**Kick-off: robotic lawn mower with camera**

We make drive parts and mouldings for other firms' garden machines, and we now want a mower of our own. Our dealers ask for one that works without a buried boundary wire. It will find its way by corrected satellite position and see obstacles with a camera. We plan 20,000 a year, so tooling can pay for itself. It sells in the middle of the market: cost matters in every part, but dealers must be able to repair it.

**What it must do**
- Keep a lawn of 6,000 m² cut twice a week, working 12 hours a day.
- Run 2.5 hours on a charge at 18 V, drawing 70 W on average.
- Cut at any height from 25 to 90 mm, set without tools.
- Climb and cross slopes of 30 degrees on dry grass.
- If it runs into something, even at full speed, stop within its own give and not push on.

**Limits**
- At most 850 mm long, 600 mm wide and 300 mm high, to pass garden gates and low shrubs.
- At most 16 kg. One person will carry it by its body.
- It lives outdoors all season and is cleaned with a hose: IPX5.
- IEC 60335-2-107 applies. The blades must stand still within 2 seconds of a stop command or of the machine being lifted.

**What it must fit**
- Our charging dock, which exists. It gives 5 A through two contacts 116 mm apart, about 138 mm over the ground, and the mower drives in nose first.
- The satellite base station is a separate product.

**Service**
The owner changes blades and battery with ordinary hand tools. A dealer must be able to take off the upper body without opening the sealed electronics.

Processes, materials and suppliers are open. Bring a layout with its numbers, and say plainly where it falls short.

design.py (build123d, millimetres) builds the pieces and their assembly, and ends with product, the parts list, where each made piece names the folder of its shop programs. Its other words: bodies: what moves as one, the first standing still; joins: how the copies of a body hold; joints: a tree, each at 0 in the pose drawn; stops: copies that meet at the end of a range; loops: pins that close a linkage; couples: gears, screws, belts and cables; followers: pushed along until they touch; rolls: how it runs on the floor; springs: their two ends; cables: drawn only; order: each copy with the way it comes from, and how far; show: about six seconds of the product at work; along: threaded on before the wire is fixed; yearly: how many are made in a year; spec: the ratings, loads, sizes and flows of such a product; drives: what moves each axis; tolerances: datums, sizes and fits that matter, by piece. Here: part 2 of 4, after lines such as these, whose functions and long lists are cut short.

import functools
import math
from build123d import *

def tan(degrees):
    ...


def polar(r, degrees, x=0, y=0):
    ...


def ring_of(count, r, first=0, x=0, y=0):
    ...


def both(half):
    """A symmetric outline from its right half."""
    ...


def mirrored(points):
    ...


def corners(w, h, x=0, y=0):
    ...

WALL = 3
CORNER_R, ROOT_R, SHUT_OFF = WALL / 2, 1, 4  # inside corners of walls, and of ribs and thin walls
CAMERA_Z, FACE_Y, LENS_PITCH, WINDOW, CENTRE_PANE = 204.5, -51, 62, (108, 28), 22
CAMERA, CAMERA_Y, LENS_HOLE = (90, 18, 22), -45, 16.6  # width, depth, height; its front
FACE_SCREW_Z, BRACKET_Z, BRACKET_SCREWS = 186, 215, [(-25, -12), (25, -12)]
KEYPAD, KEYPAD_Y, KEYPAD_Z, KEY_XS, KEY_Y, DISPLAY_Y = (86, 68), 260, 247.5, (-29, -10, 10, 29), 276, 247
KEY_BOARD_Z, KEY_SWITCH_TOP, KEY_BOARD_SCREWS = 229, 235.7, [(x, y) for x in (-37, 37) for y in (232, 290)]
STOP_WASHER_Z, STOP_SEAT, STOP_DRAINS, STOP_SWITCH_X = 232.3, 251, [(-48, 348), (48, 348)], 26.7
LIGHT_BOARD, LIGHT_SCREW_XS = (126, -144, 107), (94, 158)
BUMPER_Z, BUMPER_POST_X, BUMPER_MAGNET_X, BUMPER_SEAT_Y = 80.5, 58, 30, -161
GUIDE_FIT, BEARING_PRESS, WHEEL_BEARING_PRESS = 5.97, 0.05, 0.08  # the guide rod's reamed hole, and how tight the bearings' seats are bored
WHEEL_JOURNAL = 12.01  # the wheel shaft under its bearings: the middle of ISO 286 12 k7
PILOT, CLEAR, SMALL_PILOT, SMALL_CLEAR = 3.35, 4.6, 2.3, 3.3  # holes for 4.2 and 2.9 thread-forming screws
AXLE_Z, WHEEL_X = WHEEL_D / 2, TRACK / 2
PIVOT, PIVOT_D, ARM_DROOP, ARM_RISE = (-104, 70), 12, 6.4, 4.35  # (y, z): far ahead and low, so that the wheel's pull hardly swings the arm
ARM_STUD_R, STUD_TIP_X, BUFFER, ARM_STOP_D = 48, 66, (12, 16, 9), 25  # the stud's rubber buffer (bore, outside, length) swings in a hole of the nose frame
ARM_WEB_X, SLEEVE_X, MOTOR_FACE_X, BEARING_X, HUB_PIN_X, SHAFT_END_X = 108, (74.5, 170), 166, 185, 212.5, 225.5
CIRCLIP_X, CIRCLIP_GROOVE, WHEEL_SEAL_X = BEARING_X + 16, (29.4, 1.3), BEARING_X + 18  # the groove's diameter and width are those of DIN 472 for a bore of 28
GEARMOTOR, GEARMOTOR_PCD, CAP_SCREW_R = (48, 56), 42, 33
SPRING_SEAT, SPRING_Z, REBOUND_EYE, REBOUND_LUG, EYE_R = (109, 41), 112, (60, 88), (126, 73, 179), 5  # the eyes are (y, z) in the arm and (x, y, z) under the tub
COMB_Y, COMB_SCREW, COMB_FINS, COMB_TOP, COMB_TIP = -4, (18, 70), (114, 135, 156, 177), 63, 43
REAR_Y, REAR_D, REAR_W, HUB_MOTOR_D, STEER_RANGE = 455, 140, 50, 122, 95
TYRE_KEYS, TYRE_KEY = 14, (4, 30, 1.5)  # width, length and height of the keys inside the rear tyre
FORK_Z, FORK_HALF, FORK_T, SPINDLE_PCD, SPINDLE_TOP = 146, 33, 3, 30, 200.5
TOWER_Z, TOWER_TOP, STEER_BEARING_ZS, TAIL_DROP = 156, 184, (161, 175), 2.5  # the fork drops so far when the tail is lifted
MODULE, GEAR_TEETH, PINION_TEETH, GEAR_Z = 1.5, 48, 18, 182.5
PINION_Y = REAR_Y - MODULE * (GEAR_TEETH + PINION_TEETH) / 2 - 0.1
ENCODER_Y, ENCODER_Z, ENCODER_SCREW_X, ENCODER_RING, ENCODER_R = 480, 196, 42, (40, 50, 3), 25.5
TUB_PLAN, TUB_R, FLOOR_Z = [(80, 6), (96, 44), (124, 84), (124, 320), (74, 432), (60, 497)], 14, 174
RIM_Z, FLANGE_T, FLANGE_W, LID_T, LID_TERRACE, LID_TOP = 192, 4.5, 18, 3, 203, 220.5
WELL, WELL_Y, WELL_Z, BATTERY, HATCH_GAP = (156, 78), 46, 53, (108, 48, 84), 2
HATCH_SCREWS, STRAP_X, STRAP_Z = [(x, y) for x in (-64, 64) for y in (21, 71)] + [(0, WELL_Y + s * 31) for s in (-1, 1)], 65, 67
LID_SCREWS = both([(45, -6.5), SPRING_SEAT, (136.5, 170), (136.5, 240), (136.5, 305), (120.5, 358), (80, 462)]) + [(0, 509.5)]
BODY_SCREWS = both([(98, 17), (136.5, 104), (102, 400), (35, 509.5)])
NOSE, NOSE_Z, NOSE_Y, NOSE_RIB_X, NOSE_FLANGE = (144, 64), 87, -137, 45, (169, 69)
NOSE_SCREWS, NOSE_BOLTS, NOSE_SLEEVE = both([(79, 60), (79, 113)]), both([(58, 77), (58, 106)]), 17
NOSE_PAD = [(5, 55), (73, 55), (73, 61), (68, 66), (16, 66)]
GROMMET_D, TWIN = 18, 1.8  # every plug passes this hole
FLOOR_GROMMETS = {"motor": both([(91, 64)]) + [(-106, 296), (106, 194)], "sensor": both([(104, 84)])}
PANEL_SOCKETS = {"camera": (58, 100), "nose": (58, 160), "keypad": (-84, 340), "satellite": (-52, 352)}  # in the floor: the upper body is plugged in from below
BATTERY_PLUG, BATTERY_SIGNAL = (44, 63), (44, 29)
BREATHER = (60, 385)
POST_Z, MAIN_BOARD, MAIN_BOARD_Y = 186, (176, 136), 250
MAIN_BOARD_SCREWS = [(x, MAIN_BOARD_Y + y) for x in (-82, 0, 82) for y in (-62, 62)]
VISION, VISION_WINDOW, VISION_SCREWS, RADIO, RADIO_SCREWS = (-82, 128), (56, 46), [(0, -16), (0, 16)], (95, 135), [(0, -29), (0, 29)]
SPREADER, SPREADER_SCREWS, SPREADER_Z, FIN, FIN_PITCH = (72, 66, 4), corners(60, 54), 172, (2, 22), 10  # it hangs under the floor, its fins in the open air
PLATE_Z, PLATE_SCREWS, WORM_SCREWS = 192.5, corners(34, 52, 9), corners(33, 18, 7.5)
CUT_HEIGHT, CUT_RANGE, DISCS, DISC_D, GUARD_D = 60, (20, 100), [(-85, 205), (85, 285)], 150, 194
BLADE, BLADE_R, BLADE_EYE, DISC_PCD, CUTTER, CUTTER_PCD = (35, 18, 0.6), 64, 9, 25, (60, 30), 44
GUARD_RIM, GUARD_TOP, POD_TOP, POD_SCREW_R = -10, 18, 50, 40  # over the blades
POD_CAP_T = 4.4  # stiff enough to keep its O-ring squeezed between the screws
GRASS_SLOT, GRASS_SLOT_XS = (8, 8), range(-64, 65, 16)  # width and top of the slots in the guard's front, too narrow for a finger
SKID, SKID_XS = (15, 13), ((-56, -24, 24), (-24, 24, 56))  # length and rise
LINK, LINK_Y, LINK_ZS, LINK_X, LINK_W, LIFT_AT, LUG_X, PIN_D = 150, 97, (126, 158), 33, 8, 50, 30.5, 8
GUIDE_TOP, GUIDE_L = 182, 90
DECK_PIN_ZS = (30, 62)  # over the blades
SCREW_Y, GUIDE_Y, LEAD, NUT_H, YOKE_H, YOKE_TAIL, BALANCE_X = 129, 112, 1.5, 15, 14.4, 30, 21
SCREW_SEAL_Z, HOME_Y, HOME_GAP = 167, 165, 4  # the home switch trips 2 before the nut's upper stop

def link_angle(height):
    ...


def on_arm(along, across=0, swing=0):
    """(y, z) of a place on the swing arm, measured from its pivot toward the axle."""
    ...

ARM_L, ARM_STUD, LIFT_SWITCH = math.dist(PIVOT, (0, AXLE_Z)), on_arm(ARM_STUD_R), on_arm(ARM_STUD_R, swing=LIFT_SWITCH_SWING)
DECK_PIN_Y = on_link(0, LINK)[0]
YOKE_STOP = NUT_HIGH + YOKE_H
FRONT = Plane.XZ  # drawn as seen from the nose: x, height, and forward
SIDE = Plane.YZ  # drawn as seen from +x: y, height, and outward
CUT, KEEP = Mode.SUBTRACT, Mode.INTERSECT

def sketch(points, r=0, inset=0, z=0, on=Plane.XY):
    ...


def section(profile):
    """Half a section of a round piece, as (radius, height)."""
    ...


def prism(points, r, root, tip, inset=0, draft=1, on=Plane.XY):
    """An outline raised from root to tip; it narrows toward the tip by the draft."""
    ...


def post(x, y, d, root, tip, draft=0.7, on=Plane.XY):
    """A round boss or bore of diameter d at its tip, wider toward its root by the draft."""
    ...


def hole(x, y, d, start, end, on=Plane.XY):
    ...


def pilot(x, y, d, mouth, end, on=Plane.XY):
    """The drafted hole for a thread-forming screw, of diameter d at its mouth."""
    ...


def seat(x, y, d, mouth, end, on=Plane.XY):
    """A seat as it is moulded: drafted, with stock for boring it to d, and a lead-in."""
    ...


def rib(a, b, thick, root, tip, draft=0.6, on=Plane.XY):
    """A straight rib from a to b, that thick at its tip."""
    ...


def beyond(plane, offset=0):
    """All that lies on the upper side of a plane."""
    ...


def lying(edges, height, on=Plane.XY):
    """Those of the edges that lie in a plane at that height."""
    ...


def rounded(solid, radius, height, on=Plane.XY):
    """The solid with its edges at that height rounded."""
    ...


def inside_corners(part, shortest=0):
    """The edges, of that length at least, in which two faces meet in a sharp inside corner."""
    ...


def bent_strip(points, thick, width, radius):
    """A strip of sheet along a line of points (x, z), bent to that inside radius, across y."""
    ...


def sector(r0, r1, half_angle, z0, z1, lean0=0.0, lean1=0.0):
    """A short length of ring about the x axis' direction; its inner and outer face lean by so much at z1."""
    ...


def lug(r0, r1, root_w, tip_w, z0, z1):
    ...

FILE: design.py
@functools.cache
def make_arm(side):
    """A trailing arm: pivot sleeve, motor tube and bearing nose on one web, with the springs' ledge and eye and the stop stud."""
    web, end = ARM_WEB_X, MOTOR_FACE_X + WALL
    cap_screws = ring_of(3, CAP_SCREW_R, 90, 0, AXLE_Z)
    comb_screws = [(COMB_Y + s * COMB_SCREW[0], COMB_SCREW[1]) for s in (-1, 1)]
    y, (eye_y, eye_z), (nose_y, nose_z), stud_end = SPRING_SEAT[1], REBOUND_EYE, PIVOT, STUD_TIP_X + BUFFER[2]
    plate = [(nose_y - 12, nose_z - 11, 9), (-30, 64, 10), (22, 64, 8), (eye_y + EYE_R, eye_z - EYE_R, 5), (eye_y + EYE_R, eye_z + EYE_R, 3), (y + 11, eye_z + EYE_R, 1.5), (y + 11, SPRING_Z, 0), (y + 7.8, SPRING_Z, 0),
             (y + 5, SPRING_Z + 9, 1), (y - 5, SPRING_Z + 9, 1), (y - 7.8, SPRING_Z, 0), (y - 10.5, SPRING_Z, 0), (28, 130, 20), (4, 146, 6), (-8, 146, 6), (nose_y - 12, nose_z + 11, 9)]
    with BuildPart() as arm:
        extrude(sketch(plate, z=web, on=SIDE), WALL, (1, 0, 0))
        add([post(0, AXLE_Z, 54.6, web + 1, end, on=SIDE), post(0, AXLE_Z, 33.6, end - 1, BEARING_X + 23, on=SIDE)])
        add([post(*PIVOT, 19, web + 1, x, on=SIDE) for x in SLEEVE_X])
        fillet(lying(inside_corners(arm.part), end, SIDE), CORNER_R)
        add([rib(on_arm(3.5, s * 7), on_arm(ARM_L - 21, s * 15), 2.2, web + 1, 160, on=SIDE) for s in (-1, 1)] + [rib(on_arm(62, -12.4), on_arm(62, 12.4), 2, web + 1, 158, on=SIDE)])
        fillet([e for e in inside_corners(arm.part, 40) if abs((e % 0.5).X) > 0.9], CORNER_R)
        fillet(lying(inside_corners(arm.part), web + WALL, SIDE), ROOT_R)
        add([rib((y - 11, SPRING_Z - 1.5), (y + 11, SPRING_Z - 1.5), 2.8, web + 1.5, web + 1.5 + s * 9.5, on=SIDE) for s in (-1, 1)])
        add([post(*ARM_STUD, BUFFER[0] + 2, web + 1, stud_end, on=SIDE), post(*ARM_STUD, BUFFER[0], stud_end + 1, STUD_TIP_X, on=SIDE), rib(on_arm(8), ARM_STUD, 2.6, web + 1, stud_end + 2, on=SIDE)])
        add([post(*at, 6.4, web + 1, web + 10, on=SIDE) for at in cap_screws] + [post(*at, 6.4, web + 1, web - 6, on=SIDE) for at in comb_screws])
        add([rounded(post(0, AXLE_Z, GEARMOTOR[0] + 0.3, web, MOTOR_FACE_X, on=SIDE), ROOT_R, MOTOR_FACE_X, SIDE), post(0, AXLE_Z, 25.2, MOTOR_FACE_X, BEARING_X, on=SIDE), seat(0, AXLE_Z, 28, BEARING_X + 23, BEARING_X, SIDE)], mode=CUT)
        add([seat(*PIVOT, 14, x, x + way * 12, SIDE) for x, way in zip(SLEEVE_X, (1, -1))] + [post(*PIVOT, 12.3, x, web, 0.55, SIDE) for x in SLEEVE_X], mode=CUT)
        add([hole(*ARM_STUD, 6.15, STUD_TIP_X - 1, STUD_TIP_X + 3, SIDE), post(*ARM_STUD, BUFFER[0] - 5, web + WALL, STUD_TIP_X + 5.5, on=SIDE), hole(*REBOUND_EYE, 3, web - 1, web + 4, SIDE)], mode=CUT)
        add([pilot(*at, SMALL_PILOT, web, web + 8.5, SIDE) for at in cap_screws] + [pilot(*at, SMALL_PILOT, web + WALL, web - 6, SIDE) for at in comb_screws], mode=CUT)
        add([hole(*at, d, start, end + CORNER_R, SIDE) for at in ring_of(4, GEARMOTOR_PCD / 2, 45, 0, AXLE_Z) for d, start in ((3.4, MOTOR_FACE_X - 1), (7.2, end))], mode=CUT)  # with flats for their washers
    return arm.part if side > 0 else mirror(arm.part, Plane.YZ)


def arm_seats(side):
    """Bored after moulding, each (start, way, diameter, depth): the wheel's bearings with their seal, and both bushes."""
    return [((side * (BEARING_X + 23), 0, AXLE_Z), (-side, 0, 0), 28 - WHEEL_BEARING_PRESS, 23), *(((side * x, *PIVOT), (side * way, 0, 0), 14, 12) for x, way in zip(SLEEVE_X, (1, -1)))]


def arm_groove(side):
    """Cut in the bored seat, for the circlip that keeps the bearings, and with them the wheel, in the arm."""
    d, wide = CIRCLIP_GROOVE
    return (side * (CIRCLIP_X + wide), 0, AXLE_Z), (-side, 0, 0), d, wide


def sealed_cap(r, screw_r, groove_r, thick=WALL):
    """A lid with three ears and an O-ring groove in its underside."""
    with BuildPart() as cap:
        with BuildSketch():
            Circle(r)
            with PolarLocations(screw_r - 4, 3, 90):
                SlotOverall(16, 8)
            with PolarLocations(screw_r, 3, 90):
                Circle(SMALL_CLEAR / 2, mode=CUT)
        extrude(amount=thick)
        revolve(section([(groove_r - 1, 0), (groove_r + 1, 0), (groove_r + 1, 1.15), (groove_r - 1, 1.15)]), Axis.Z, mode=CUT)
    return cap.part


@functools.cache
def make_arm_cap():
    with BuildPart() as cap:
        add(sealed_cap(29.5, CAP_SCREW_R, 26.75))
        add(post(0, 0, 28, 2, 7, 15))
        add([post(0, 0, 23, 0, 4, 15), hole(0, 0, GROMMET_D, 0, 8)], mode=CUT)
    return cap.part


@functools.cache
def make_comb():
    """x runs outward from the arm's web; the ear at that end is screwed to it."""
    start = ARM_WEB_X + WALL
    with BuildPart() as comb:
        extrude(sketch(corners(COMB_FINS[-1] + 3 - start, 60, (COMB_FINS[-1] + 3 + start) / 2), 2, z=COMB_TOP), -2.5, (0, 0, 1))
        add(prism(corners(2 * WALL, 52, start), 0, COMB_TOP - 1, COMB_SCREW[1] + 6, -0.08, 0.6) & beyond(SIDE, start))
        slope = Plane((start + WALL, 0, COMB_SCREW[1] + 5), (0, 1, 0), (0.18, 0, 1))
        add([rib((start + 1, y), (COMB_FINS[-1] - 6, y), 1.8, COMB_TOP - 1, COMB_SCREW[1] + 4.5) - beyond(slope) for y in (-23.4, 23.4)])
        fillet([e for e in inside_corners(comb.part, 1) if e.center().Z < COMB_SCREW[1] and abs(e.center().Y) < 25.9], ROOT_R)
        for x in COMB_FINS:
            loft([sketch(corners(2.6, 56, x), 0.8, z=COMB_TOP - 2), sketch(corners(2, 36, x), 0.8, z=COMB_TIP)], ruled=True)
        fillet(lying(inside_corners(comb.part), COMB_TOP - 2.5), ROOT_R)
        add([hole(s * COMB_SCREW[0], COMB_SCREW[1], SMALL_CLEAR, start - 1, start + 4, SIDE) for s in (-1, 1)], mode=CUT)
    return comb.part


WHEEL_SHAFT = [(4, MOTOR_FACE_X + 1), (7.5, MOTOR_FACE_X + 1), (8, MOTOR_FACE_X + 1.5), (8, BEARING_X),
               (WHEEL_JOURNAL / 2, BEARING_X), (WHEEL_JOURNAL / 2, CIRCLIP_X), (6, WHEEL_SEAL_X), (6, SHAFT_END_X - 0.8), (5.5, SHAFT_END_X)]
SHAFT_BORE, SHAFT_TAP, SHAFT_PIN_X = 16, 8, 172  # depths at its ends, and the place of the pin through the motor's shaft
SHAFT_SLOT = (3.15, SHAFT_PIN_X + 2.5)  # width and end of the open slot that this pin drives in: the motor goes in after the bearings are pressed


@functools.cache
def make_wheel_shaft():
    start = WHEEL_SHAFT[0][1]
    with BuildPart() as shaft:
        revolve(section([(0, start), *WHEEL_SHAFT[1:], (0, SHAFT_END_X)]), Axis.Z)
        add([hole(0, 0, 8, start, start + SHAFT_BORE), hole(0, 0, 5, SHAFT_END_X, SHAFT_END_X - SHAFT_TAP), hole(0, 0, 4.2, SHAFT_END_X, SHAFT_END_X - SHAFT_TAP - 2)], mode=CUT)
        add([hole(0, HUB_PIN_X, 4, -10, 10, FRONT), prism(corners(SHAFT_SLOT[0], 20), 0, start, SHAFT_SLOT[1], 0, 0)], mode=CUT)
    return shaft.part


PIVOT_GROOVE = SLEEVE_X[1] + 1.2


@functools.cache
def make_pivot_shaft():
    r, end = PIVOT_D / 2, PIVOT_GROOVE + 5
    half = [(r, PIVOT_GROOVE), (4.5, PIVOT_GROOVE), (4.5, PIVOT_GROOVE + 1.15), (r, PIVOT_GROOVE + 1.15), (r, end - 0.8), (r - 0.8, end), (0, end)]
    with BuildPart() as shaft:
        revolve(section([(x, -z) for x, z in half[::-1]] + half), Axis.Z)
    return shaft.part


# ---------------------------------------------------------------- the steered rear wheel
REAR_Z = REAR_D / 2
FORK_W, FORK_TIP_W, FORK_TIP, FORK_WAIST, AXLE_FLATS = 44, 28, REAR_Z - 12, FORK_Z - 8, 8
TIE_Z, TIE_Y = 120, 5  # the holes for the tie of the motor's lead


@functools.cache
def make_fork():
    x, z = FORK_HALF + FORK_T / 2, FORK_Z + FORK_T / 2
    with BuildPart() as fork:
        add(bent_strip([(-x, FORK_TIP), (-x, z), (x, z), (x, FORK_TIP)], FORK_T, FORK_W, FORK_T))
        extrude(sketch(both([(FORK_TIP_W / 2, FORK_TIP, 3), (FORK_W / 2, FORK_WAIST), (FORK_W / 2, 160)]), on=SIDE), 50, both=True, mode=KEEP)
        extrude(sketch(both([(AXLE_FLATS / 2 + 0.1, 40), (AXLE_FLATS / 2 + 0.1, REAR_Z + 5, 1.5)]), on=SIDE), 50, both=True, mode=CUT)
        add([hole(0, 0, 14, 140, 155)] + [hole(*at, 4.5, 140, 155) for at in ring_of(4, SPINDLE_PCD / 2, 45)], mode=CUT)
        add([hole(y, TIE_Z, 3.5, -50, 50, SIDE) for y in (-TIE_Y, TIE_Y)], mode=CUT)
    return fork.part


SPINDLE_FOOT, SPINDLE_FLANGE, SPINDLE_BORE, LOCK_NUT_Z, RELIEF = FORK_Z + FORK_T, 6, 13, 193, (190.5, 192.5)
JOURNAL_R, LEAD_GROOVE = 9.985, (5, 4.4)  # it slides in the bearings' inner rings
SPINDLE = [(19, SPINDLE_FOOT), (19, SPINDLE_FOOT + SPINDLE_FLANGE), (12.5, SPINDLE_FOOT + SPINDLE_FLANGE), (12.5, STEER_BEARING_ZS[0]), (JOURNAL_R, STEER_BEARING_ZS[0]), (JOURNAL_R, RELIEF[0]),
           (9.2, RELIEF[0]), (9.2, RELIEF[1]), (JOURNAL_R, RELIEF[1]), (JOURNAL_R, SPINDLE_TOP - 0.8), (9.2, SPINDLE_TOP)]
SPINDLE_FLATS, FLATS_Z = 16, TOWER_TOP + TAIL_DROP
STEER_STOP, STEER_LUG = (26, 29), 11.5  # the stop's radii, and half the angle of the gear's lug
RING_SPIGOT = (36, ENCODER_RING[0] - 0.3)  # inside and outside


@functools.cache
def make_spindle():
    with BuildPart() as spindle:
        revolve(section([(SPINDLE_BORE / 2, SPINDLE_FOOT), *SPINDLE, (SPINDLE_BORE / 2, SPINDLE_TOP)]), Axis.Z)
        add([prism(corners(4, 30, s * (SPINDLE_FLATS / 2 + 2)), 0, FLATS_Z, 210, 0, 0) for s in (-1, 1)], mode=CUT)
        add([hole(*at, 4, 140, SPINDLE_FOOT + SPINDLE_FLANGE) for at in ring_of(4, SPINDLE_PCD / 2, 45)], mode=CUT)
        add(prism(corners(22, LEAD_GROOVE[0], 11), 0, 140, SPINDLE_FOOT + LEAD_GROOVE[1], 0, 0), mode=CUT)
    return spindle.part


def gear_outline(teeth, z):
    """Involute teeth of 20 degrees with 0.1 of backlash each; one tooth points along x."""
    pitch = MODULE * teeth / 2
    base, tip, root = pitch * math.cos(math.radians(20)), pitch + MODULE, pitch - 1.25 * MODULE
    involute = lambda r: math.degrees(math.tan(math.acos(base / r)) - math.acos(base / r)) if r > base else 0
    half = lambda r: 90 / teeth - math.degrees(0.05 / pitch) + involute(pitch) - involute(r)
    start, edges = max(base, root), []
    for k in range(teeth):
        at = lambda r, s, k=k: (*polar(r, k * 360 / teeth + s * half(r)), z)
        for s in (-1, 1):
            edges.append(Edge.make_three_point_arc(at(start, s), at((start + tip) / 2, s), at(tip, s)))
            edges += [Edge.make_line(at(root, s), at(start, s))] if start > root else []
        edges += [Edge.make_line(at(tip, -1), at(tip, 1)), Edge.make_line(at(root, 1), at(root, -1, k + 1))]
    return Face(Wire(edges))


@functools.cache
def make_steering_gear():
    with BuildPart() as gear:
        extrude(gear_outline(GEAR_TEETH, GEAR_Z), 7, (0, 0, 1))
        add(post(0, 0, 62, GEAR_Z, GEAR_Z + 4.5, 1), mode=CUT)
        add([hole(0, 0, 26, FLATS_Z, LOCK_NUT_Z), Rot(0, 0, 90) * sector(*STEER_STOP, STEER_LUG, GEAR_Z + 5, GEAR_Z - 2.5, 0.1, -0.1)])  # the lug meets the tub's stop
        add(hole(0, 0, RING_SPIGOT[1], GEAR_Z + 6, LOCK_NUT_Z) - hole(0, 0, RING_SPIGOT[0], 180, 200))
        add(hole(0, 0, 20.25, 180, 200) & prism(corners(SPINDLE_FLATS + 0.25, 30), 0, 180, 200, 0, 0), mode=CUT)
    return gear.part


def flatted(d, flat, start, end):
    """A shaft or bore with one flat, that far from its axis toward +x."""
    return hole(0, 0, d, start, end) - Solid.make_box(d, d, 400, Plane((flat, -d / 2, -200)))


PINION_BORE = (6.05, 2.53)  # diameter, and the flat's distance from the axis: it slips on the motor's shaft


@functools.cache
def make_pinion():
    with BuildPart() as pinion:
        extrude(gear_outline(PINION_TEETH, 0), 7, (0, 0, 1))
        add(flatted(*PINION_BORE, -1, 8), mode=CUT)
    return pinion.part


KEY_TURNS = [Rot(0, 0, (k + 0.25) * 360 / TYRE_KEYS) for k in range(TYRE_KEYS)]  # between the lugs


@functools.cache
def make_rear_tyre():
    """It is stretched over the hub motor; its keys lie in closed pockets of the rim, so it can neither slip round nor walk off."""
    r, bore, half = REAR_D / 2, HUB_MOTOR_D / 2 - 1.2, REAR_W / 2
    wide, long, high = TYRE_KEY
    with BuildPart() as tyre:
        revolve(section([(bore, -half), (r - 6, -half), (r - 4.6, 2 - half), (r - 4, 0), (r - 4.6, half - 2), (r - 6, half), (bore, half)]), Axis.Z)
        add([Rot(0, 0, k * 180 / 14) * lug(r - 7, r, 8, 4, 0, (half - 1) * (-1) ** k) for k in range(28)])
        add([turn * lug(bore - high, bore + 1, wide, wide, 0, s * long / 2) for turn in KEY_TURNS for s in (-1, 1)])
    return tyre.part


# ---------------------------------------------------------------- the sealed chassis
def moved(points, x, y, turn=0):
    return [polar(math.hypot(*p), math.degrees(math.atan2(p[1], p[0])) + turn, x, y) for p in points]


WORM_SEATS = [(0, SCREW_Y, 0), (0, PINION_Y, -90)]  # (x, y, turn) of the height and the steering motor
PLATE_POSTS = [p for place in WORM_SEATS for p in moved(PLATE_SCREWS, *place)]
RADIO_POSTS, SPREADER_POSTS = moved(RADIO_SCREWS, *RADIO), moved(SPREADER_SCREWS, *VISION)
COLLAR_D, GASKET_T = 6, 3  # collars set how far a foam gasket is squeezed
WELL_FRONT = Plane((0, WELL_Y - WELL[1] / 2, FLOOR_Z), (1, 0, 0), (0, 1, tan(1)))  # its normal points into the well


def well_front(z):
    return WELL_FRONT.origin.Y + (FLOOR_Z - z) * tan(1)


def tub_prism(root, tip, inset=0.0, draft=1.0):
    return prism(both(TUB_PLAN), TUB_R, root, tip, inset, draft)


@functools.cache
def steering_tower():
    """Still solid, on a patch of the floor. Eight ribs under the floor lead the rear leg's loads out to the walls."""
    with BuildPart() as tower:
        add([rib(polar(20, a), polar(96, a), 2.2, FLOOR_Z + 1, TOWER_Z) for a in range(0, 360, 45)])
        add(Rot(0, 0, 20) * make_round((0, TOWER_Z + 2), (24, TOWER_Z + 2), (100, FLOOR_Z - 1), (100, FLOOR_Z + 2), (0, FLOOR_Z + 2)), mode=KEEP)
        add([hole(0, 0, 200, FLOOR_Z, FLOOR_Z + WALL), *(Rot(0, 0, 20) * post(0, 0, 43.4, FLOOR_Z, z) for z in (TOWER_Z, TOWER_TOP))])
        add(Rot(0, 0, -90) * sector(*STEER_STOP, 180 - STEER_RANGE - 2 - STEER_LUG, FLOOR_Z + 1, TOWER_TOP - 0.3, 0.1, -0.1))
        fillet([e for e in inside_corners(tower.part) if e.center().Z > TOWER_Z + 3], ROOT_R)
        add(Pos(0, -REAR_Y) * tub_prism(RIM_Z, TOWER_Z - 1, 0.4), mode=KEEP)
    return tower.part


@functools.cache
def make_tub():
    well, floor, under = corners(*WELL, 0, WELL_Y), FLOOR_Z + WALL, RIM_Z - FLANGE_T
    posts = [(x, y, POST_Z) for x, y in MAIN_BOARD_SCREWS + RADIO_POSTS] + [(x, y, PLATE_Z) for x, y in PLATE_POSTS] + [(s * ENCODER_SCREW_X, ENCODER_Y, ENCODER_Z) for s in (-1, 1)]
    strap_posts = [(s * STRAP_X, WELL_Y) for s in (-1, 1)]
    with BuildPart() as well_body:
        add([prism(well, 11, FLOOR_Z, WELL_Z), prism(corners(170, 140, 0, 70), 0, FLOOR_Z, FLOOR_Z + 1)])
        for x in (-LUG_X, LUG_X):  # the lugs of the deck's links
            loft([sketch(corners(4.5, 44, x, 105.5), z=FLOOR_Z + 1), sketch(corners(3.4, 25, x, 95.5), z=LINK_ZS[0] - 10)], ruled=True)
        fillet(inside_corners(well_body.part), CORNER_R)
        add(tub_prism(under, WELL_Z - 1, draft=1), mode=KEEP)
    with BuildPart() as well_room:
        add(rounded(prism(well, 11, floor + 3, WELL_Z + WALL, WALL - 0.1), CORNER_R, WELL_Z + WALL))
        add([rib((x, WELL_Y + s * (BATTERY[1] / 2 + 0.75)), (x, WELL_Y + s * 35.5), 1.8, WELL_Z + 1, WELL_Z + 48, 0.5) for x in (-28, 28) for s in (-1, 1)], mode=CUT)  # round the battery
        fillet([e for e in well_room.edges() if abs(e.center().X) < 30 < abs(e.center().Y - WELL_Y) and abs((e % 0.5).Z) > 0.9], ROOT_R)
    with BuildPart() as floor_ribs:
        add(prism(corners(260, 170, 0, MAIN_BOARD_Y), 0, FLOOR_Z + 1, floor, 0, 0))
        add([rib((-126, y), (126, y), 2, FLOOR_Z + 1, floor + 4) for y in (174, 324)] + [rib((x, 174), (x, 324), 2, FLOOR_Z + 1, floor + 4) for x in (-42, 42)])
        fillet(inside_corners(floor_ribs.part), ROOT_R)
        add(tub_prism(RIM_Z, FLOOR_Z, WALL / 2), mode=KEEP)
    with BuildPart() as tub:
        add([tub_prism(under, FLOOR_Z), tub_prism(under, RIM_Z, -FLANGE_W)])
        fillet(inside_corners(tub.part), CORNER_R)
        add(well_body.part)
        add([rounded(tub_prism(RIM_Z, floor, WALL - 0.1), CORNER_R, floor), well_room.part], mode=CUT)
        add(rounded(tub_prism(RIM_Z, RIM_Z - 2.5, -4.1) - tub_prism(RIM_Z + 1, RIM_Z - 3, 0.6, -1), 0.7, RIM_Z - 2.5), mode=CUT)  # the seal's groove
        add(floor_ribs.part)
        add([post(x, y, 8.6, under + 1, under - 11.5) for x, y in LID_SCREWS] + [post(x, y, 6.4, FLOOR_Z + 1, z) for x, y, z in posts])
        add([rib((s * SPRING_SEAT[0], SPRING_SEAT[1] - 7.6), (s * SPRING_SEAT[0], SPRING_SEAT[1] + 7.6), 2, under + 1, under - 5) for s in (-1, 1)])  # they centre the wheels' springs
        add([post(x, y, d, WELL_Z + 1, STRAP_Z) for places, d in ((strap_posts, 8.6), (HATCH_SCREWS, 6.4)) for x, y in places])
        add([prism(corners(WALL, 2 * EYE_R, s * REBOUND_LUG[0], REBOUND_LUG[1]), 0, REBOUND_LUG[2] - EYE_R, under + 1, 0, -0.6) for s in (-1, 1)])
        add([post(x, y, 6.4, FLOOR_Z + 1, POST_Z - 2) for x, y in SPREADER_POSTS] + [post(x, y, COLLAR_D, FLOOR_Z + 1, SPREADER_Z) for x, y in SPREADER_POSTS])
        add([Pos(0, REAR_Y) * steering_tower(), *(post(0, SCREW_Y, 25, FLOOR_Z, z) for z in (SCREW_SEAL_Z, FLOOR_Z + 6))])
        add([post(0, GUIDE_Y, 11, FLOOR_Z + 1, z) for z in (YOKE_STOP, GUIDE_TOP + 4)] + [rib((0, SCREW_Y + 11.5), (0, SCREW_Y + 22), 2.6, FLOOR_Z + 1, YOKE_STOP)])  # the yoke stops on both
        add([seat(0, REAR_Y, 37, TOWER_Z, STEER_BEARING_ZS[0] + 9), hole(0, REAR_Y, 34, 150, 190), seat(0, REAR_Y, 37, TOWER_TOP, STEER_BEARING_ZS[1])], mode=CUT)
        add([seat(0, SCREW_Y, 19, FLOOR_Z + 6, FLOOR_Z + 1), hole(0, SCREW_Y, 16.6, SCREW_SEAL_Z, 190), seat(0, SCREW_Y, 19.2, SCREW_SEAL_Z, SCREW_SEAL_Z + 4), pilot(0, GUIDE_Y, 5.5, YOKE_STOP, GUIDE_TOP)], mode=CUT)
        add([hole(x, y, 16.2, 170, 180) for x, y in PANEL_SOCKETS.values()] + [hole(0, HOME_Y, 8.2, 170, 180), prism(corners(*VISION_WINDOW, *VISION), 3, 170, 180, 0, 0)], mode=CUT)
        add([pilot(x, y, SMALL_PILOT, SPREADER_Z, POST_Z - 4) for x, y in SPREADER_POSTS], mode=CUT)
        add([pilot(x, y, PILOT, RIM_Z, under - 9.5) for x, y in LID_SCREWS] + [hole(x, y, CLEAR, 180, 195) for x, y in BODY_SCREWS], mode=CUT)
        add([pilot(x, y, SMALL_PILOT, z, floor - 0.5) for x, y, z in posts] + [hole(x, y, GROMMET_D, 170, 180) for places in FLOOR_GROMMETS.values() for x, y in places], mode=CUT)
        add([pilot(x, y, SMALL_PILOT, WELL_Z, STRAP_Z - 2) for x, y in HATCH_SCREWS] + [pilot(x, y, PILOT, STRAP_Z, WELL_Z + 1.8) for x, y in strap_posts], mode=CUT)
        add(prism(corners(BATTERY[0] + 1, BATTERY[1] + 0.6, 0, WELL_Y), 3, 50, WELL_Z + WALL, 0, 0), mode=CUT)
    return tub.part


def drilled(blank, holes):
    """Holes across the mould's pull and close fits, each (start, way, diameter, depth), are cut after moulding."""
    with BuildPart() as piece:
        add(blank)
        add([Solid.make_cylinder(d / 2, depth, Plane(at, z_dir=way)) for at, way, d, depth in holes], mode=CUT)
    return piece.part


TUB_HOLES = [((36, LINK_Y, z), (-1, 0, 0), PIN_D + 0.1, 74) for z in LINK_ZS] + [((x, 6, z), (0, 1, 0), 5.5, 9) for x, z in NOSE_BOLTS]
TUB_HOLES += [((0, GUIDE_Y, GUIDE_TOP - 20), (0, 0, 1), GUIDE_FIT, 20)] + [((s * (REBOUND_LUG[0] + 3), *REBOUND_LUG[1:]), (-s, 0, 0), 3, 6) for s in (-1, 1)]
TUB_SEATS = [((0, REAR_Y, TOWER_TOP), (0, 0, -1), 37 - BEARING_PRESS, 9), ((0, SCREW_Y, FLOOR_Z + 6), (0, 0, -1), 19 - BEARING_PRESS, 5),
             ((0, REAR_Y, TOWER_Z), (0, 0, 1), 37 - BEARING_PRESS, STEER_BEARING_ZS[0] + 9 - TOWER_Z)]


@functools.cache
def make_lid():
    upper = both([(108, 74), *TUB_PLAN[2:]])
    with BuildPart() as lid:
        add([tub_prism(RIM_Z, RIM_Z + LID_T, -FLANGE_W), tub_prism(RIM_Z + LID_T, LID_TERRACE, 0, 10), prism(upper, 20, LID_TERRACE - 1, LID_TOP, 3, 35)])
        add([tub_prism(RIM_Z, LID_TERRACE - WALL, 2.5, 10), prism(upper, 20, LID_TERRACE - WALL - 0.5, LID_TOP - WALL, 4.9, 35)], mode=CUT)
        fillet(inside_corners(lid.part), CORNER_R)
        fillet(lying(lid.edges(), LID_TOP), CORNER_R + WALL)
        add([hole(x, y, CLEAR, 190, 200) for x, y in LID_SCREWS + BODY_SCREWS] + [hole(*BREATHER, 10, LID_TOP - 4, LID_TOP + 1)], mode=CUT)
    return lid.part


@functools.cache
def make_lid_seal():
    with BuildPart() as seal:
        extrude(sketch(both(TUB_PLAN), TUB_R, -3.2), 3.2, (0, 0, 1))
        extrude(sketch(both(TUB_PLAN), TUB_R, -0.3), 3.2, (0, 0, 1), mode=CUT)
    return seal.part


HATCH, HATCH_HOLES, GASKET_WINDOW = (WELL[0] - 6, WELL[1] - 4.4), [(x, y - WELL_Y) for x, y in HATCH_SCREWS], (BATTERY[0] + 2, BATTERY[1] + 2)


@functools.cache
def make_hatch():
    """z = 0 is its upper face; the ribs carry the battery, and the collars set the gasket's squeeze."""
    with BuildPart() as hatch:
        extrude(sketch(corners(*HATCH), 8), -WALL, (0, 0, 1))
        add([rib((-52, y), (52, y), 2, -1, HATCH_GAP + WALL) for y in (-21, 0, 21)])
        fillet(inside_corners(hatch.part), ROOT_R)
        add([post(x, y, COLLAR_D, -1, HATCH_GAP) for x, y in HATCH_HOLES])
        add([hole(x, y, SMALL_CLEAR, -4, HATCH_GAP + 1) for x, y in HATCH_HOLES], mode=CUT)
    return hatch.part


@functools.cache
def make_gasket(size, window, holes):
    with BuildPart() as gasket:
        with BuildSketch():
            RectangleRounded(*size)
            RectangleRounded(*window, 3, mode=CUT)
            with Locations(*holes):
                Circle(COLLAR_D / 2 + 0.1, mode=CUT)
        extrude(amount=GASKET_T)
    return gasket.part


def make_hatch_gasket():
    return make_gasket((*HATCH, 8), GASKET_WINDOW, tuple(HATCH_HOLES))


def make_spreader_gasket():
    return make_gasket((*SPREADER[:2], 3), VISION_WINDOW, tuple(SPREADER_SCREWS))


BATTERY_Z = WELL_Z + WALL
STRAP_T, STRAP_W, STRAP_LEG, STRAP_TOP = 1, 20, BATTERY[0] / 2 + 1, BATTERY_Z + BATTERY[2] + 3

@functools.cache
def make_strap():
    half = [(STRAP_X + 6, STRAP_Z + STRAP_T / 2), (STRAP_LEG, STRAP_Z + STRAP_T / 2), (STRAP_LEG, STRAP_TOP + STRAP_T / 2)]
    with BuildPart() as strap:
        add(bent_strip(both(half), STRAP_T, STRAP_W, STRAP_T))
        add([hole(s * STRAP_X, 0, CLEAR, 60, 70) for s in (-1, 1)], mode=CUT)
    return strap.part


@functools.cache
def make_battery_pad():
    with BuildPart() as pad:
        extrude(sketch(corners(90, STRAP_W), 3), 4, (0, 0, 1))
    return pad.part


@functools.cache
def make_nose_frame():
    """An open box that is bolted to the battery well; it carries the arms' shaft and the bumper's plate."""
    box, front = corners(*NOSE, 0, NOSE_Z), -NOSE_Y
    with BuildPart() as frame:
        add([prism(box, 6, -12, front, 0, -0.6, FRONT), prism(corners(*NOSE_FLANGE, 0, NOSE_Z), 5, front, front - WALL, on=FRONT)])
        add(beyond(WELL_FRONT), mode=CUT)
        add(prism(box, 6, -5, front + 1, WALL - 0.1, -0.6, FRONT), mode=CUT)
        add([rib((s * NOSE_RIB_X, 56.5), (s * NOSE_RIB_X, 117.5), 1.6, -6, 8 - PIVOT[0], 0.5, FRONT) for s in (-1, 1)])
        fillet(inside_corners(frame.part, 4), CORNER_R)
        add([post(x, z, 8.6, front - 1, front - 13, on=FRONT) for x, z in NOSE_SCREWS])
        add([pilot(x, z, PILOT, front, front - 11, FRONT) for x, z in NOSE_SCREWS] + [hole(x, z, 5.5, -12, 0, FRONT) for x, z in NOSE_BOLTS], mode=CUT)
    return frame.part


# The lift switch faces the magnet in the arm's stud while the wheel carries its load, and opens in the last fifth of the wheel's drop
ARM_STOP = [(a + b) / 2 for a, b in zip(on_arm(ARM_STUD_R, swing=-ARM_DROOP), on_arm(ARM_STUD_R, swing=ARM_RISE))]
NOSE_HOLES = [((76, *PIVOT), (-1, 0, 0), PIVOT_D, 156)] + [((s * 30, -15, 122), (0, 0, -1), 14, 12) for s in (-1, 1)]
NOSE_HOLES += [h for s in (-1, 1) for h in (((s * 76, *ARM_STOP), (-s, 0, 0), ARM_STOP_D, 16), ((s * 50, *LIFT_SWITCH), (-s, 0, 0), 8.2, 12))]


@functools.cache
def make_nose_plate():
    back, pads = -NOSE_Y, (NOSE_PAD, mirrored(NOSE_PAD))
    posts, sensors = ([s * x for s in (-1, 1)] for x in (BUMPER_POST_X, BUMPER_MAGNET_X))
    with BuildPart() as plate:
        add(prism(corners(*NOSE_FLANGE, 0, NOSE_Z), 5, back, back + WALL, on=FRONT))
        add([prism(pad, 1, back + WALL, back + WALL + 2.5, 0, 25, FRONT) for pad in pads])
        fillet(inside_corners(plate.part), ROOT_R)
        add([rounded(prism(pad, 4.2, back, back + 2.5, 1.9, 25, FRONT), ROOT_R, back + 2.5, FRONT) for pad in pads], mode=CUT)
        add(rib((0, 56), (0, 69), 2, back + 1, back + WALL + 2.5, on=FRONT))
        add([post(x, BUMPER_Z, 13.4, back, back - NOSE_SLEEVE, on=FRONT) for x in posts] + [post(x, BUMPER_Z, 13.4, back, back - 9, on=FRONT) for x in sensors])
        fillet(inside_corners(plate.part, 40), CORNER_R)
        add([prism(corners(9, 8.3, x, BUMPER_Z), 4.1, back - NOSE_SLEEVE, back + WALL, 0, -0.7, FRONT) for x in posts], mode=CUT)  # oblong, so that a knock at one end can swing the bumper
        add([pilot(x, BUMPER_Z, 6.6, back - 9, back + WALL, FRONT) for x in sensors] + [hole(x, z, CLEAR, 130, 150, FRONT) for x, z in NOSE_SCREWS], mode=CUT)
    return plate.part


SENSOR_HOLES = [((s * BUMPER_MAGNET_X, NOSE_Y + 10, BUMPER_Z), (0, -1, 0), 8, 19) for s in (-1, 1)]  # tapped M8 x 1


@functools.cache
def make_motor_plate():
    with BuildPart() as plate:
        with BuildSketch():
            with Locations((9, 0)):
                RectangleRounded(50, 64, 4)
            Circle(5, mode=CUT)
            with Locations(*PLATE_SCREWS, *WORM_SCREWS):
                Circle(1.7, mode=CUT)
        extrude(amount=2)
    return plate.part


def spreader_section():
    """(x, z) round the base and its fins, with each corner's radius; z = 0 is the face that the computer lies on."""
    (wide, _, base), (thick, high) = SPREADER, FIN
    fins = [(k + 0.5) * FIN_PITCH for k in range(4)]
    half = [p for x in fins for p in ((x - thick / 2, -base, 0.5), (x - thick / 2, -base - high, 0.5), (x + thick / 2, -base - high, 0.5), (x + thick / 2, -base, 0.5))]
    return both([*half[:-1], (wide / 2, 0, 0.5)])


@functools.cache
def make_spreader():
    with BuildPart() as spreader:
        extrude(sketch(spreader_section(), on=FRONT), SPREADER[1] / 2, both=True)
        add([hole(x, y, 3.3, -SPREADER[2] - 1, 1) for x, y in SPREADER_SCREWS + VISION_SCREWS], mode=CUT)
    return spreader.part


def bare_board(points, holes):
    with BuildPart() as board:
        with BuildSketch():
            Polygon(*points, align=None)
            with Locations(*holes):
                Circle(1.6, mode=CUT)
        extrude(amount=1.6)
    return board.part


BOARDS = {  # outline and mounting holes
    "main": (corners(*MAIN_BOARD), [(x, y - MAIN_BOARD_Y) for x, y in MAIN_BOARD_SCREWS]),
    "keypad": (both([(42, -34), (42, 36), (14, 36), (14, 68), (STOP_SWITCH_X + 2.2, 68), (STOP_SWITCH_X + 2.2, 87)]), [(x, y - KEYPAD_Y) for x, y in KEY_BOARD_SCREWS]),
    "light": (corners(76, 12), [(x - LIGHT_BOARD[0], 0) for x in LIGHT_SCREW_XS]),
    "encoder": (both([(7, -7), (12, -11), (48, -11), (48, 8)]), [(s * ENCODER_SCREW_X, 0) for s in (-1, 1)]),
}


@functools.cache
def make_board(name):
    return bare_board(*BOARDS[name])


# ---------------------------------------------------------------- the cutting deck; z = 0 is the blades' level
POD_TURNS = (180, 0)


def guard(inset):
    (x0, y0), (x1, y1) = DISCS
    root, top = GUARD_RIM - 2, GUARD_TOP - inset
    body = rib((x0, y0), (x1, y1), 130 - 2 * inset, root, top, 5).fuse(*(post(x, y, GUARD_D - 2 * inset, root, top, 5) for x, y in DISCS))
    body = body.fillet(4 * WALL + inset, inside_corners(body))
    return rounded(body, CORNER_R + WALL - inset, top)


def skid_ramps():
    """The plane that each skid's sole lies in; its origin is on the guard's rim."""
    r = GUARD_D / 2 + (GUARD_TOP - GUARD_RIM) * tan(5)
    return [Plane((x + dx, y - math.sqrt(r ** 2 - dx ** 2), GUARD_RIM), (1, 0, 0), (0, SKID[1], SKID[0])) for (x, y), dxs in zip(DISCS, SKID_XS) for dx in dxs]


@functools.cache
def pod():
    """A motor's pod, still solid, with its cap's bosses and its ribs, on a disc of the guard's roof."""
    with BuildPart() as body:
        with BuildSketch(Plane.XY.offset(POD_TOP)) as plan:
            Circle(CUTTER[0] / 2 + 3.7)
            with PolarLocations(POD_SCREW_R, 3, 90):
                Circle(3.2)
                Rectangle(10, 2, align=(Align.MAX, Align.CENTER))
            fillet([v for web in plan.edges().filter_by(GeomType.LINE) for v in web.vertices()], 2)
        extrude(amount=GUARD_TOP - POD_TOP)
        draft(body.faces().filter_by(Plane.XY, reverse=True), Plane.XY.offset(POD_TOP), 0.7)
        add([hole(0, 0, GUARD_D - 10, GUARD_TOP - 1, GUARD_TOP), *(rib(polar(32, a), polar(90, a), 2, GUARD_TOP - 1, GUARD_TOP + 4.5) for a in (-60, 0, 60))])
        fillet([e for e in inside_corners(body.part) if abs((e % 0.5).Z) > 0.9], CORNER_R)
        fillet(lying(inside_corners(body.part), GUARD_TOP), ROOT_R)
    return body.part


@functools.cache
def make_deck():
    """The guard reaches 10 below the blades all round; the grass comes in through the slots in its front."""
    with BuildPart() as deck:
        add(guard(0))
        for ramp in skid_ramps():
            x, y, z = ramp.origin
            add(rib((x, y - SKID[0]), (x, y + 4), 2.2, z - 1, z + SKID[1] + 2) & beyond(ramp))
        add([guard(WALL), beyond(Plane.XY.offset(GUARD_RIM).reverse())], mode=CUT)
        add([prism(corners(GRASS_SLOT[0], 60, x + dx, y - 85), 0, GRASS_SLOT[1], GUARD_RIM - 1, 0, -1) for x, y in DISCS for dx in GRASS_SLOT_XS], mode=CUT)
        for x in (-LUG_X, LUG_X):
            loft([sketch(corners(4.5, 44, x, DECK_PIN_Y + 2), z=GUARD_TOP - 1), sketch(corners(3.4, 22, x, DECK_PIN_Y + 2), z=DECK_PIN_ZS[1] + 9)], ruled=True)
        add(rib((-LUG_X, DECK_PIN_Y + 10.5), (LUG_X, DECK_PIN_Y + 10.5), 2, GUARD_TOP - 1, 60))
        fillet([e for e in inside_corners(deck.part, 3) if e.center().Z > GUARD_TOP - 1], CORNER_R)
        for (x, y), turn in zip(DISCS, POD_TURNS):
            screws, place = ring_of(3, POD_SCREW_R, 90 + turn, x, y), Pos(x, y) * Rot(0, 0, turn)
            add(place * pod())
            add([rounded(post(x, y, CUTTER[0] + 0.4, POD_TOP, GUARD_TOP), ROOT_R, GUARD_TOP), hole(x, y, 24.1, 10, 20)] + [hole(*at, 4.5, 10, 20) for at in ring_of(4, CUTTER_PCD / 2, 45, x, y)], mode=CUT)
            add(rounded(hole(x, y, 55.5, GUARD_TOP, GUARD_TOP - 1.15) - hole(x, y, 51.5, 0, 30), 0.5, GUARD_TOP - 1.15), mode=CUT)  # an O-ring under the motor, outside its screws
            add([pilot(*at, SMALL_PILOT, POD_TOP, POD_TOP - 14) for at in screws] + [post(*at, 2.8, 14, POD_TOP - 16) for at in screws], mode=CUT)
    return deck.part


DECK_HOLES = [((36, DECK_PIN_Y, z), (-1, 0, 0), PIN_D + 0.1, 74) for z in DECK_PIN_ZS]


@functools.cache
def make_pod_cap():
    with BuildPart() as cap:
        add(sealed_cap(35, POD_SCREW_R, 32.25, POD_CAP_T))
        add([post(0, 0, 23, 0, POD_CAP_T - WALL, 72), hole(0, 0, GROMMET_D, 0, POD_CAP_T)], mode=CUT)
    return cap.part


@functools.cache
def make_link():
    """The middle hole grips the lift pin, or the springs' pin when the link is turned round."""
    eyes = (0, LIFT_AT, LINK)
    with BuildPart() as link:
        add(prism(corners(LINK + 15, 15, LINK / 2), 7.4, 0, LINK_W))
        add(prism(corners(LINK - 6, 10, LINK / 2), 0, LINK_W, 2.5) - [post(x, 0, 13.4, 0, LINK_W, 1) for x in eyes], mode=CUT)
        add([hole(x, 0, PIN_D + play, -1, 9) for x, play in zip(eyes, (0.2, -0.05, 0.2))], mode=CUT)
    return link.part


PIN_GRIP = 2 * (LINK_X + LINK_W) + 0.3
LINK_PIN = [(0, -PIN_GRIP - 3.5), (3.3, -PIN_GRIP - 3.5), (4, -PIN_GRIP - 2.6), (4, 0), (6, 0), (6, 2), (5.5, 2.5), (0, 2.5)]


@functools.cache
def make_link_pin():
    with BuildPart() as pin:
        revolve(section(LINK_PIN), Axis.Z)
        add(hole(0, 0, 10, -PIN_GRIP, -PIN_GRIP - 0.95) - hole(0, 0, 7, 0, -100), mode=CUT)
    return pin.part


SCREW_SEAT, SCREW_TOP, SCREW_TIP, THREAD_END = FLOOR_Z + 6, PLATE_Z - 1, 104, SCREW_SEAL_Z - 4
LEAD_SCREW = [(0, SCREW_TIP), (4.2, SCREW_TIP), (5, SCREW_TIP + 0.8), (5, SCREW_SEAT), (6.3, SCREW_SEAT), (8, SCREW_SEAT + 1), (8, SCREW_TOP - 0.5), (7.5, SCREW_TOP), (0, SCREW_TOP)]


@functools.cache
def make_lead_screw():
    with BuildPart() as screw:
        revolve(section(LEAD_SCREW), Axis.Z)
        add([hole(0, 0, 6, SCREW_TOP, SCREW_TOP - 9.5), hole(0, SCREW_TOP - 5, 4, 0, 10, SIDE)], mode=CUT)
    return screw.part


GUIDE_AT, HOME_AT, SHELF_T = GUIDE_Y - SCREW_Y, HOME_Y - SCREW_Y, 4.5


@functools.cache
def make_lift_nut(tapped=True):
    """z = 0 is its top. Its fork, round the yoke's tail, keeps it from turning; its shelf bears the yoke right under the lift pin, and carries the home switch's magnet."""
    slope = Plane((0, 8, -NUT_H), (1, 0, 0), (0, SHELF_T - NUT_H, 20))
    with BuildPart() as nut:
        add([post(0, 0, 15.6, 0, -NUT_H), *(rib((x, GUIDE_AT - 3), (x, 2), 3, 0, -2 * SHELF_T) for x in (-7.6, 7.6))])
        add([prism(both([(7, 1, 0), (7, HOME_AT + 6, 3)]), 0, 0, -SHELF_T), rib((0, 6), (0, 30), 2.4, -1, 1 - NUT_H) & beyond(slope)])
        add([hole(0, 0, 10, 0, -NUT_H) if tapped else post(0, 0, 7.8, 0, -NUT_H), hole(0, HOME_AT, 5.8, 0, -3)], mode=CUT)
    return nut.part


YOKE_BORE = 6.2  # cored, then drilled straight
YOKE_SLOT = prism(corners(30, PIN_D + 0.1, 0, YOKE_H / 2), 0, -6.8, -70, 0, -0.5, FRONT)


@functools.cache
def make_lift_yoke(bored=True):
    """It lies on the nut and carries the lift pin in its jaws; it rises off the nut when the deck rides over something.
    Its tail makes the guide 44 long for a load 35 off the rod: it would take a friction of 0.6 to lock, and acetal on steel has 0.2."""
    with BuildPart() as yoke:
        add([post(0, 0, 15.6, 0, YOKE_H), post(0, GUIDE_AT, 11.4, 0, YOKE_H), post(0, GUIDE_AT, 11, 0, -YOKE_TAIL), rib((0, GUIDE_AT + 4), (0, -6), 3, 0, YOKE_H)])
        add(prism(both([(7, 1, 0), (7, 24, 3)]), 0, 0, YOKE_H, 0, 0.6))
        add([post(0, 0, 11, 0, YOKE_H), YOKE_SLOT], mode=CUT)
        add(hole(0, GUIDE_AT, YOKE_BORE, -YOKE_TAIL, YOKE_H) if bored else [post(0, GUIDE_AT, YOKE_BORE - 1, end, 0) for end in (-YOKE_TAIL, YOKE_H)], mode=CUT)
    return yoke.part


DISC_HUB = [(5.6, 1.5), (6, 1.9), (6, 4), (17, 4), (17, 8), (10, 8), (10, 14), (9.5, 14.5)]
HUB_BORE, HUB_FLOOR, HUB_SET_Z, INSERT_Z = 8.02, 4, 11.2, 3.2


@functools.cache
def make_disc_hub():
    """A screw through its floor hangs it on the motor's shaft; the set screw on the flat turns it."""
    with BuildPart() as hub:
        revolve(section([(2.25, 1.5), *DISC_HUB, (HUB_BORE / 2, 14.5), (HUB_BORE / 2, HUB_FLOOR), (2.25, HUB_FLOOR)]), Axis.Z)
        add([hole(*at, 4, 0, 9) for at in ring_of(3, DISC_PCD / 2, 60)] + [hole(0, HUB_SET_Z, 4, 0, 12, SIDE)], mode=CUT)
    return hub.part


@functools.cache
def make_disc():
    r = DISC_D / 2
    with BuildPart() as disc:
        revolve(section([(6.05, 1.5), (r, 1.5), (r - 0.3, 8), (r - 2.3, 8), (r - 2.6, 4), (6.05, 4)]), Axis.Z)
        add([rib(polar(20, a), polar(r - 1.5, a), 1.8, 3, 7) for a in range(0, 360, 60)] + [post(*at, 10, 3, INSERT_Z + 6) for at in ring_of(3, BLADE_R)])
        add([hole(*at, 4.5, 0, 5) for at in ring_of(3, DISC_PCD / 2, 60)] + [hole(*at, d, z, 11) for at in ring_of(3, BLADE_R) for d, z in ((4.2, 0), (5, INSERT_Z))], mode=CUT)
    return disc.part


BLADE_BEVEL = 17  # degrees


@functools.cache
def make_blade():
    """Both long edges cut, so that it can be turned over."""
    long, wide, thick = BLADE
    run = thick / tan(BLADE_BEVEL)
    with BuildPart() as blade:
        extrude(sketch([(-wide / 2, 0), (wide / 2, 0), (wide / 2 - run, thick), (run - wide / 2, thick)], z=-BLADE_EYE, on=SIDE), long, (1, 0, 0))
        add(hole(0, 0, 6.2, -1, 1), mode=CUT)
    return blade.part


BLADE_SCREW = [(0, -2.8), (4.6, -2.8), (5.25, -2), (5.25, 0), (3, 0), (3, 1.5), (2, 1.5), (2, 7.5), (1.5, 8), (0, 8)]


@functools.cache
def make_blade_screw():
    with BuildPart() as screw:
        revolve(section(BLADE_SCREW), Axis.Z)
        with BuildSketch(Plane.XY.offset(-2.8)):
            RegularPolygon(1.5, 6, major_radius=False)
        extrude(amount=2.2, mode=CUT)
    return screw.part


# ---------------------------------------------------------------- bought parts, by their outer sizes
@functools.cache
def make_round(*profile):
    with BuildPart() as part:
        revolve(section(profile), Axis.Z)
    return part.part


def make_ring(bore, d, high, z=0):
    return make_round((bore / 2, z), (d / 2, z), (d / 2, z + high), (bore / 2, z + high))


def make_rod(d, long):
    return make_round((0, 0), (d / 2 - 0.2, 0), (d / 2, 0.2), (d / 2, long - 0.2), (d / 2 - 0.2, long), (0, long))


@functools.cache
def make_screw(d, long, head, high, point=0.12):
    with BuildPart() as screw:
        revolve(section([(0, -long), (d * (0.1 if point > 0.5 else 0.38), -long), (d / 2, d * point - long), (d / 2, 0), (head / 2, 0), (head / 2, high * 0.45), (head * 0.3, high), (0, high)]), Axis.Z)
        with BuildSketch(Plane.XY.offset(high)):
            RegularPolygon(d * 0.3, 6, major_radius=False)
        extrude(amount=-high * 0.6, mode=CUT)
    return screw.part


def make_tapping_screw(d, long):
    return make_screw(d, long, round(1.9 * d, 1), round(0.83 * d, 1), 0.8)


@functools.cache
def make_nut(d, flats, high):
    with BuildPart() as nut:
        with BuildSketch():
            RegularPolygon(flats / 2, 6, major_radius=False)
            Circle(d / 2, mode=CUT)
        extrude(amount=high)
    return nut.part


@functools.cache
def make_lock_nut():
    with BuildPart() as nut:
        revolve(section([(10, 0), (13, 0), (16, 1.7), (16, 6), (10, 6)]), Axis.Z)
        with PolarLocations(16, 4):
            Box(4, 4, 14, mode=CUT)
    return nut.part


@functools.cache
def make_clip(groove, d, thick, mouth):
    with BuildPart() as clip:
        with BuildSketch():
            Circle(d / 2)
            Circle(groove / 2, mode=CUT)
            with Locations((d / 2, 0)):
                Rectangle(d, mouth, mode=CUT)
        extrude(amount=thick)
    return clip.part


@functools.cache
def make_o_ring(bore, cord):
    with BuildPart() as ring:
        Torus((bore + cord) / 2, cord / 2)
    return ring.part


@functools.cache
def make_wheel_motor():
    d, long = GEARMOTOR
    with BuildPart() as motor:
        revolve(section([(0, -long), (d / 2 - 1.5, -long), (d / 2 - 1, -26), (d / 2, -26), (d / 2, -0.8), (d / 2 - 0.8, 0), (4.05, 0), (4.05, -20), (0, -20)]), Axis.Z)
        add([hole(*at, 3, 0, -7) for at in ring_of(4, GEARMOTOR_PCD / 2, 45)], mode=CUT)
    return motor.part


@functools.cache
def make_motor_shaft(d, inside, outside, flat):
    """z = 0 is the motor's face."""
    with BuildPart() as shaft:
        add([hole(0, 0, d, -inside, 1), flatted(d, flat, 1, outside)])
    return shaft.part


@functools.cache
def make_wheel_motor_shaft():
    with BuildPart() as shaft:
        add(hole(0, 0, 8, -20, SHAFT_BORE))
        chamfer(lying(shaft.edges(), SHAFT_BORE), 0.5)
        add(hole(0, SHAFT_PIN_X - MOTOR_FACE_X, 3.1, -5, 5, FRONT), mode=CUT)
    return shaft.part


CUTTER_SHAFT = GUARD_TOP - WALL - HUB_FLOOR


@functools.cache
def make_cutting_motor_shaft():
    """Flatted for the hub's set screw, and tapped in its end."""
    with BuildPart() as shaft:
        add(make_motor_shaft(8, 31, CUTTER_SHAFT, 3.5))
        add([hole(0, 0, 4, CUTTER_SHAFT, CUTTER_SHAFT - 9), make_ring(7, 9, 1, CUTTER_SHAFT - 0.6)], mode=CUT)
    return shaft.part


@functools.cache
def make_worm_motor():
    with BuildPart() as motor:
        extrude(sketch(corners(46, 32, 8), 3), 22, (0, 0, 1))
        add(hole(0, 11, 21, 30, 69, SIDE))
        add([hole(0, 0, 6.1, 0, 16)] + [hole(*at, 3, 0, 6) for at in WORM_SCREWS], mode=CUT)
    return motor.part


@functools.cache
def make_cutting_motor():
    d, high = CUTTER
    with BuildPart() as motor:
        revolve(section([(4.05, -WALL), (12, -WALL), (12, 0), (d / 2 - 0.8, 0), (d / 2, 0.8), (d / 2, 8), (d / 2 - 2, 9), (d / 2 - 2, high - 2), (d / 2 - 4, high), (0, high), (0, 28), (4.05, 28)]), Axis.Z)
        add([hole(*at, 4, 0, 8) for at in ring_of(4, CUTTER_PCD / 2, 45)], mode=CUT)
    return motor.part


@functools.cache
def make_hub_axle():
    with BuildPart() as axle:
        revolve(section([(0, -43), (5, -43), (5, -FORK_HALF), (8, -FORK_HALF), (8, -20), (40, -20), (40, 20), (8, 20), (8, FORK_HALF), (5, FORK_HALF), (5, 43), (0, 43)]), Axis.Z)
        add([prism(corners(4, 12, s * (AXLE_FLATS / 2 + 2)), 0, t * FORK_HALF, t * 50, 0, 0) for s in (-1, 1) for t in (-1, 1)], mode=CUT)
    return axle.part


def make_hub_motor():
    r, (wide, long, high) = HUB_MOTOR_D / 2, TYRE_KEY
    half = [(41, 20.1), (8.05, 20.1), (8.05, 26), (44, 26), (48, 23), (r - 4, 23), (r - 3, 25), (r, 25)]
    with BuildPart() as motor:
        add(make_round(*half, *((x, -z) for x, z in half[::-1])))
        add([turn * prism(corners(2 * high, wide + 0.2, r), 0, -long / 2 - 0.1, long / 2 + 0.1, 0, 0) for turn in KEY_TURNS], mode=CUT)
    return motor.part


@functools.cache
def make_grommet(lead, twin=0):
    """For one lead or two. It is slit, and goes round a lead that is threaded already; the hole squeezes the slit shut, and the bead holds behind a wall of 3."""
    r = GROMMET_D / 2
    with BuildPart() as grommet:
        revolve(section([(0, -4.5), (r, -4.5), (r + 0.8, -3.4), (r + 0.8, -WALL), (r + 0.4, -WALL), (r + 0.4, 0), (r + 2, 0), (r + 2, 1.5), (0, 1.5)]), Axis.Z)
        add([hole(x, 0, lead, -5, 2) for x in {-twin, twin}], mode=CUT)
    return grommet.part


@functools.cache
def make_cable_tie():
    """x = 0 is the outer face of the fork's leg."""
    with BuildPart() as tie:
        extrude(sketch(corners(9.2, 2 * TIE_Y + 1, 0.6), 1.5), 1.25, both=True)
        extrude(sketch(corners(7.2, 2 * TIE_Y - 1, 0.6), 0.5), 1.25, both=True, mode=CUT)
    return tie.part


BALL_TRACK = [(13.25, 0), (13.25, 2), (15.75, 4.5), (13.25, 7), (13.25, 9)]  # where the rings of a 6904 meet


def make_panel_socket():
    """M12 x 1 inside, M16 x 1.5 outside; z = 0 is the face of its flange, which holds an O-ring."""
    return make_round((6, -3), (10, -3), (10, 0), (8, 0), (8, 11), (6, 11), (6, 14), (0, 14), (0, 6), (6, 6))


def make_harness_plug():
    """z = 0 is where it bears on its socket."""
    return make_round((0, -38), (4, -38), (5, -28), (7.5, -26), (7.5, 0), (6, 0), (6, 7), (0, 7))


@functools.cache
def make_ring_terminal():
    with BuildPart() as terminal:
        extrude(sketch(corners(6.4, 11.6, 0, 2.6), 3), -0.8, (0, 0, 1))
        add(hole(0, -1.4, 3.6, -7, -14, FRONT))
        add(hole(0, 0, 3.2, -1, 1), mode=CUT)
    return terminal.part


@functools.cache
def make_battery():
    with BuildPart() as battery:
        add(make_block(*BATTERY))
        add([Pos(x, y - WELL_Y, BATTERY[2] - 5) * make_block(*size, 5, 1) for (x, y), size in ((BATTERY_PLUG, (5.2, 10.2)), (BATTERY_SIGNAL, (4.5, 5.8)))], mode=CUT)
    return battery.part


@functools.cache
def make_camera():
    """Drawn as seen from the nose; z = 0 is the front of its case."""
    w, deep, high = CAMERA
    with BuildPart() as camera:
        extrude(sketch(corners(w, high, 0, CAMERA_Z), 4), -deep, (0, 0, 1))
        extrude(sketch(corners(8, 12, 0, FACE_SCREW_Z + 3), 3), -6, (0, 0, 1))
        for x in (-LENS_PITCH / 2, LENS_PITCH / 2):
            add(Pos(x, CAMERA_Z) * make_round((0, 0), (8, 0), (8, 5.8), (6.5, 5.8), (5, 4.2), (3, 5), (0, 5.3)))
        add([hole(0, FACE_SCREW_Z, 2.5, 0, -6), *(hole(x, 201, 3, -deep, 6 - deep) for x in (-32, 32))], mode=CUT)
    return camera.part


@functools.cache
def make_block(w, long, high, r=3):
    with BuildPart() as block:
        extrude(sketch(corners(w, long), r), high, (0, 0, 1))
    return block.part


@functools.cache
def make_vision_module():
    with BuildPart() as module:
        add(make_block(54, 44, 12))
        add([hole(*at, 3, 0, 6) for at in VISION_SCREWS], mode=CUT)
    return module.part


@functools.cache
def make_radio():
    with BuildPart() as radio:
        add([make_block(30, 50, 9), make_block(12, 68, 2)])
        add([hole(*at, SMALL_CLEAR, 0, 2) for at in RADIO_SCREWS], mode=CUT)
    return radio.part


# ---------------------------------------------------------------- places
SIDES = (1, -1)  # the robot's left is +x


def facing(x, y, z, way):
    """A place whose z points along way."""
    return Location(Plane((x, y, z), (1, 0, 0) if way[0] == 0 else (0, way[0], 0), way))


def under(x, y, z):
    return facing(x, y, z, (0, 0, -1))


def on_axle(side, x, y=0, z=AXLE_Z, way=1):
    return facing(side * x, y, z, (side * way, 0, 0))


def on_nose(x, y, z, way=-1):
    return facing(x, y, z, (0, way, 0))


def on_deck(k, z, turn=0):
    return Pos(*DISCS[k], CUT_HEIGHT + z) * Rot(0, 0, turn)


def link_place(x, z, turned):
    return Location(SIDE.offset(x)) * Pos(LINK_Y, z) * Rot(0, 0, link_angle(CUT_HEIGHT)) * (Pos(LINK, 0) * Rot(0, 0, 180) if turned else Pos())
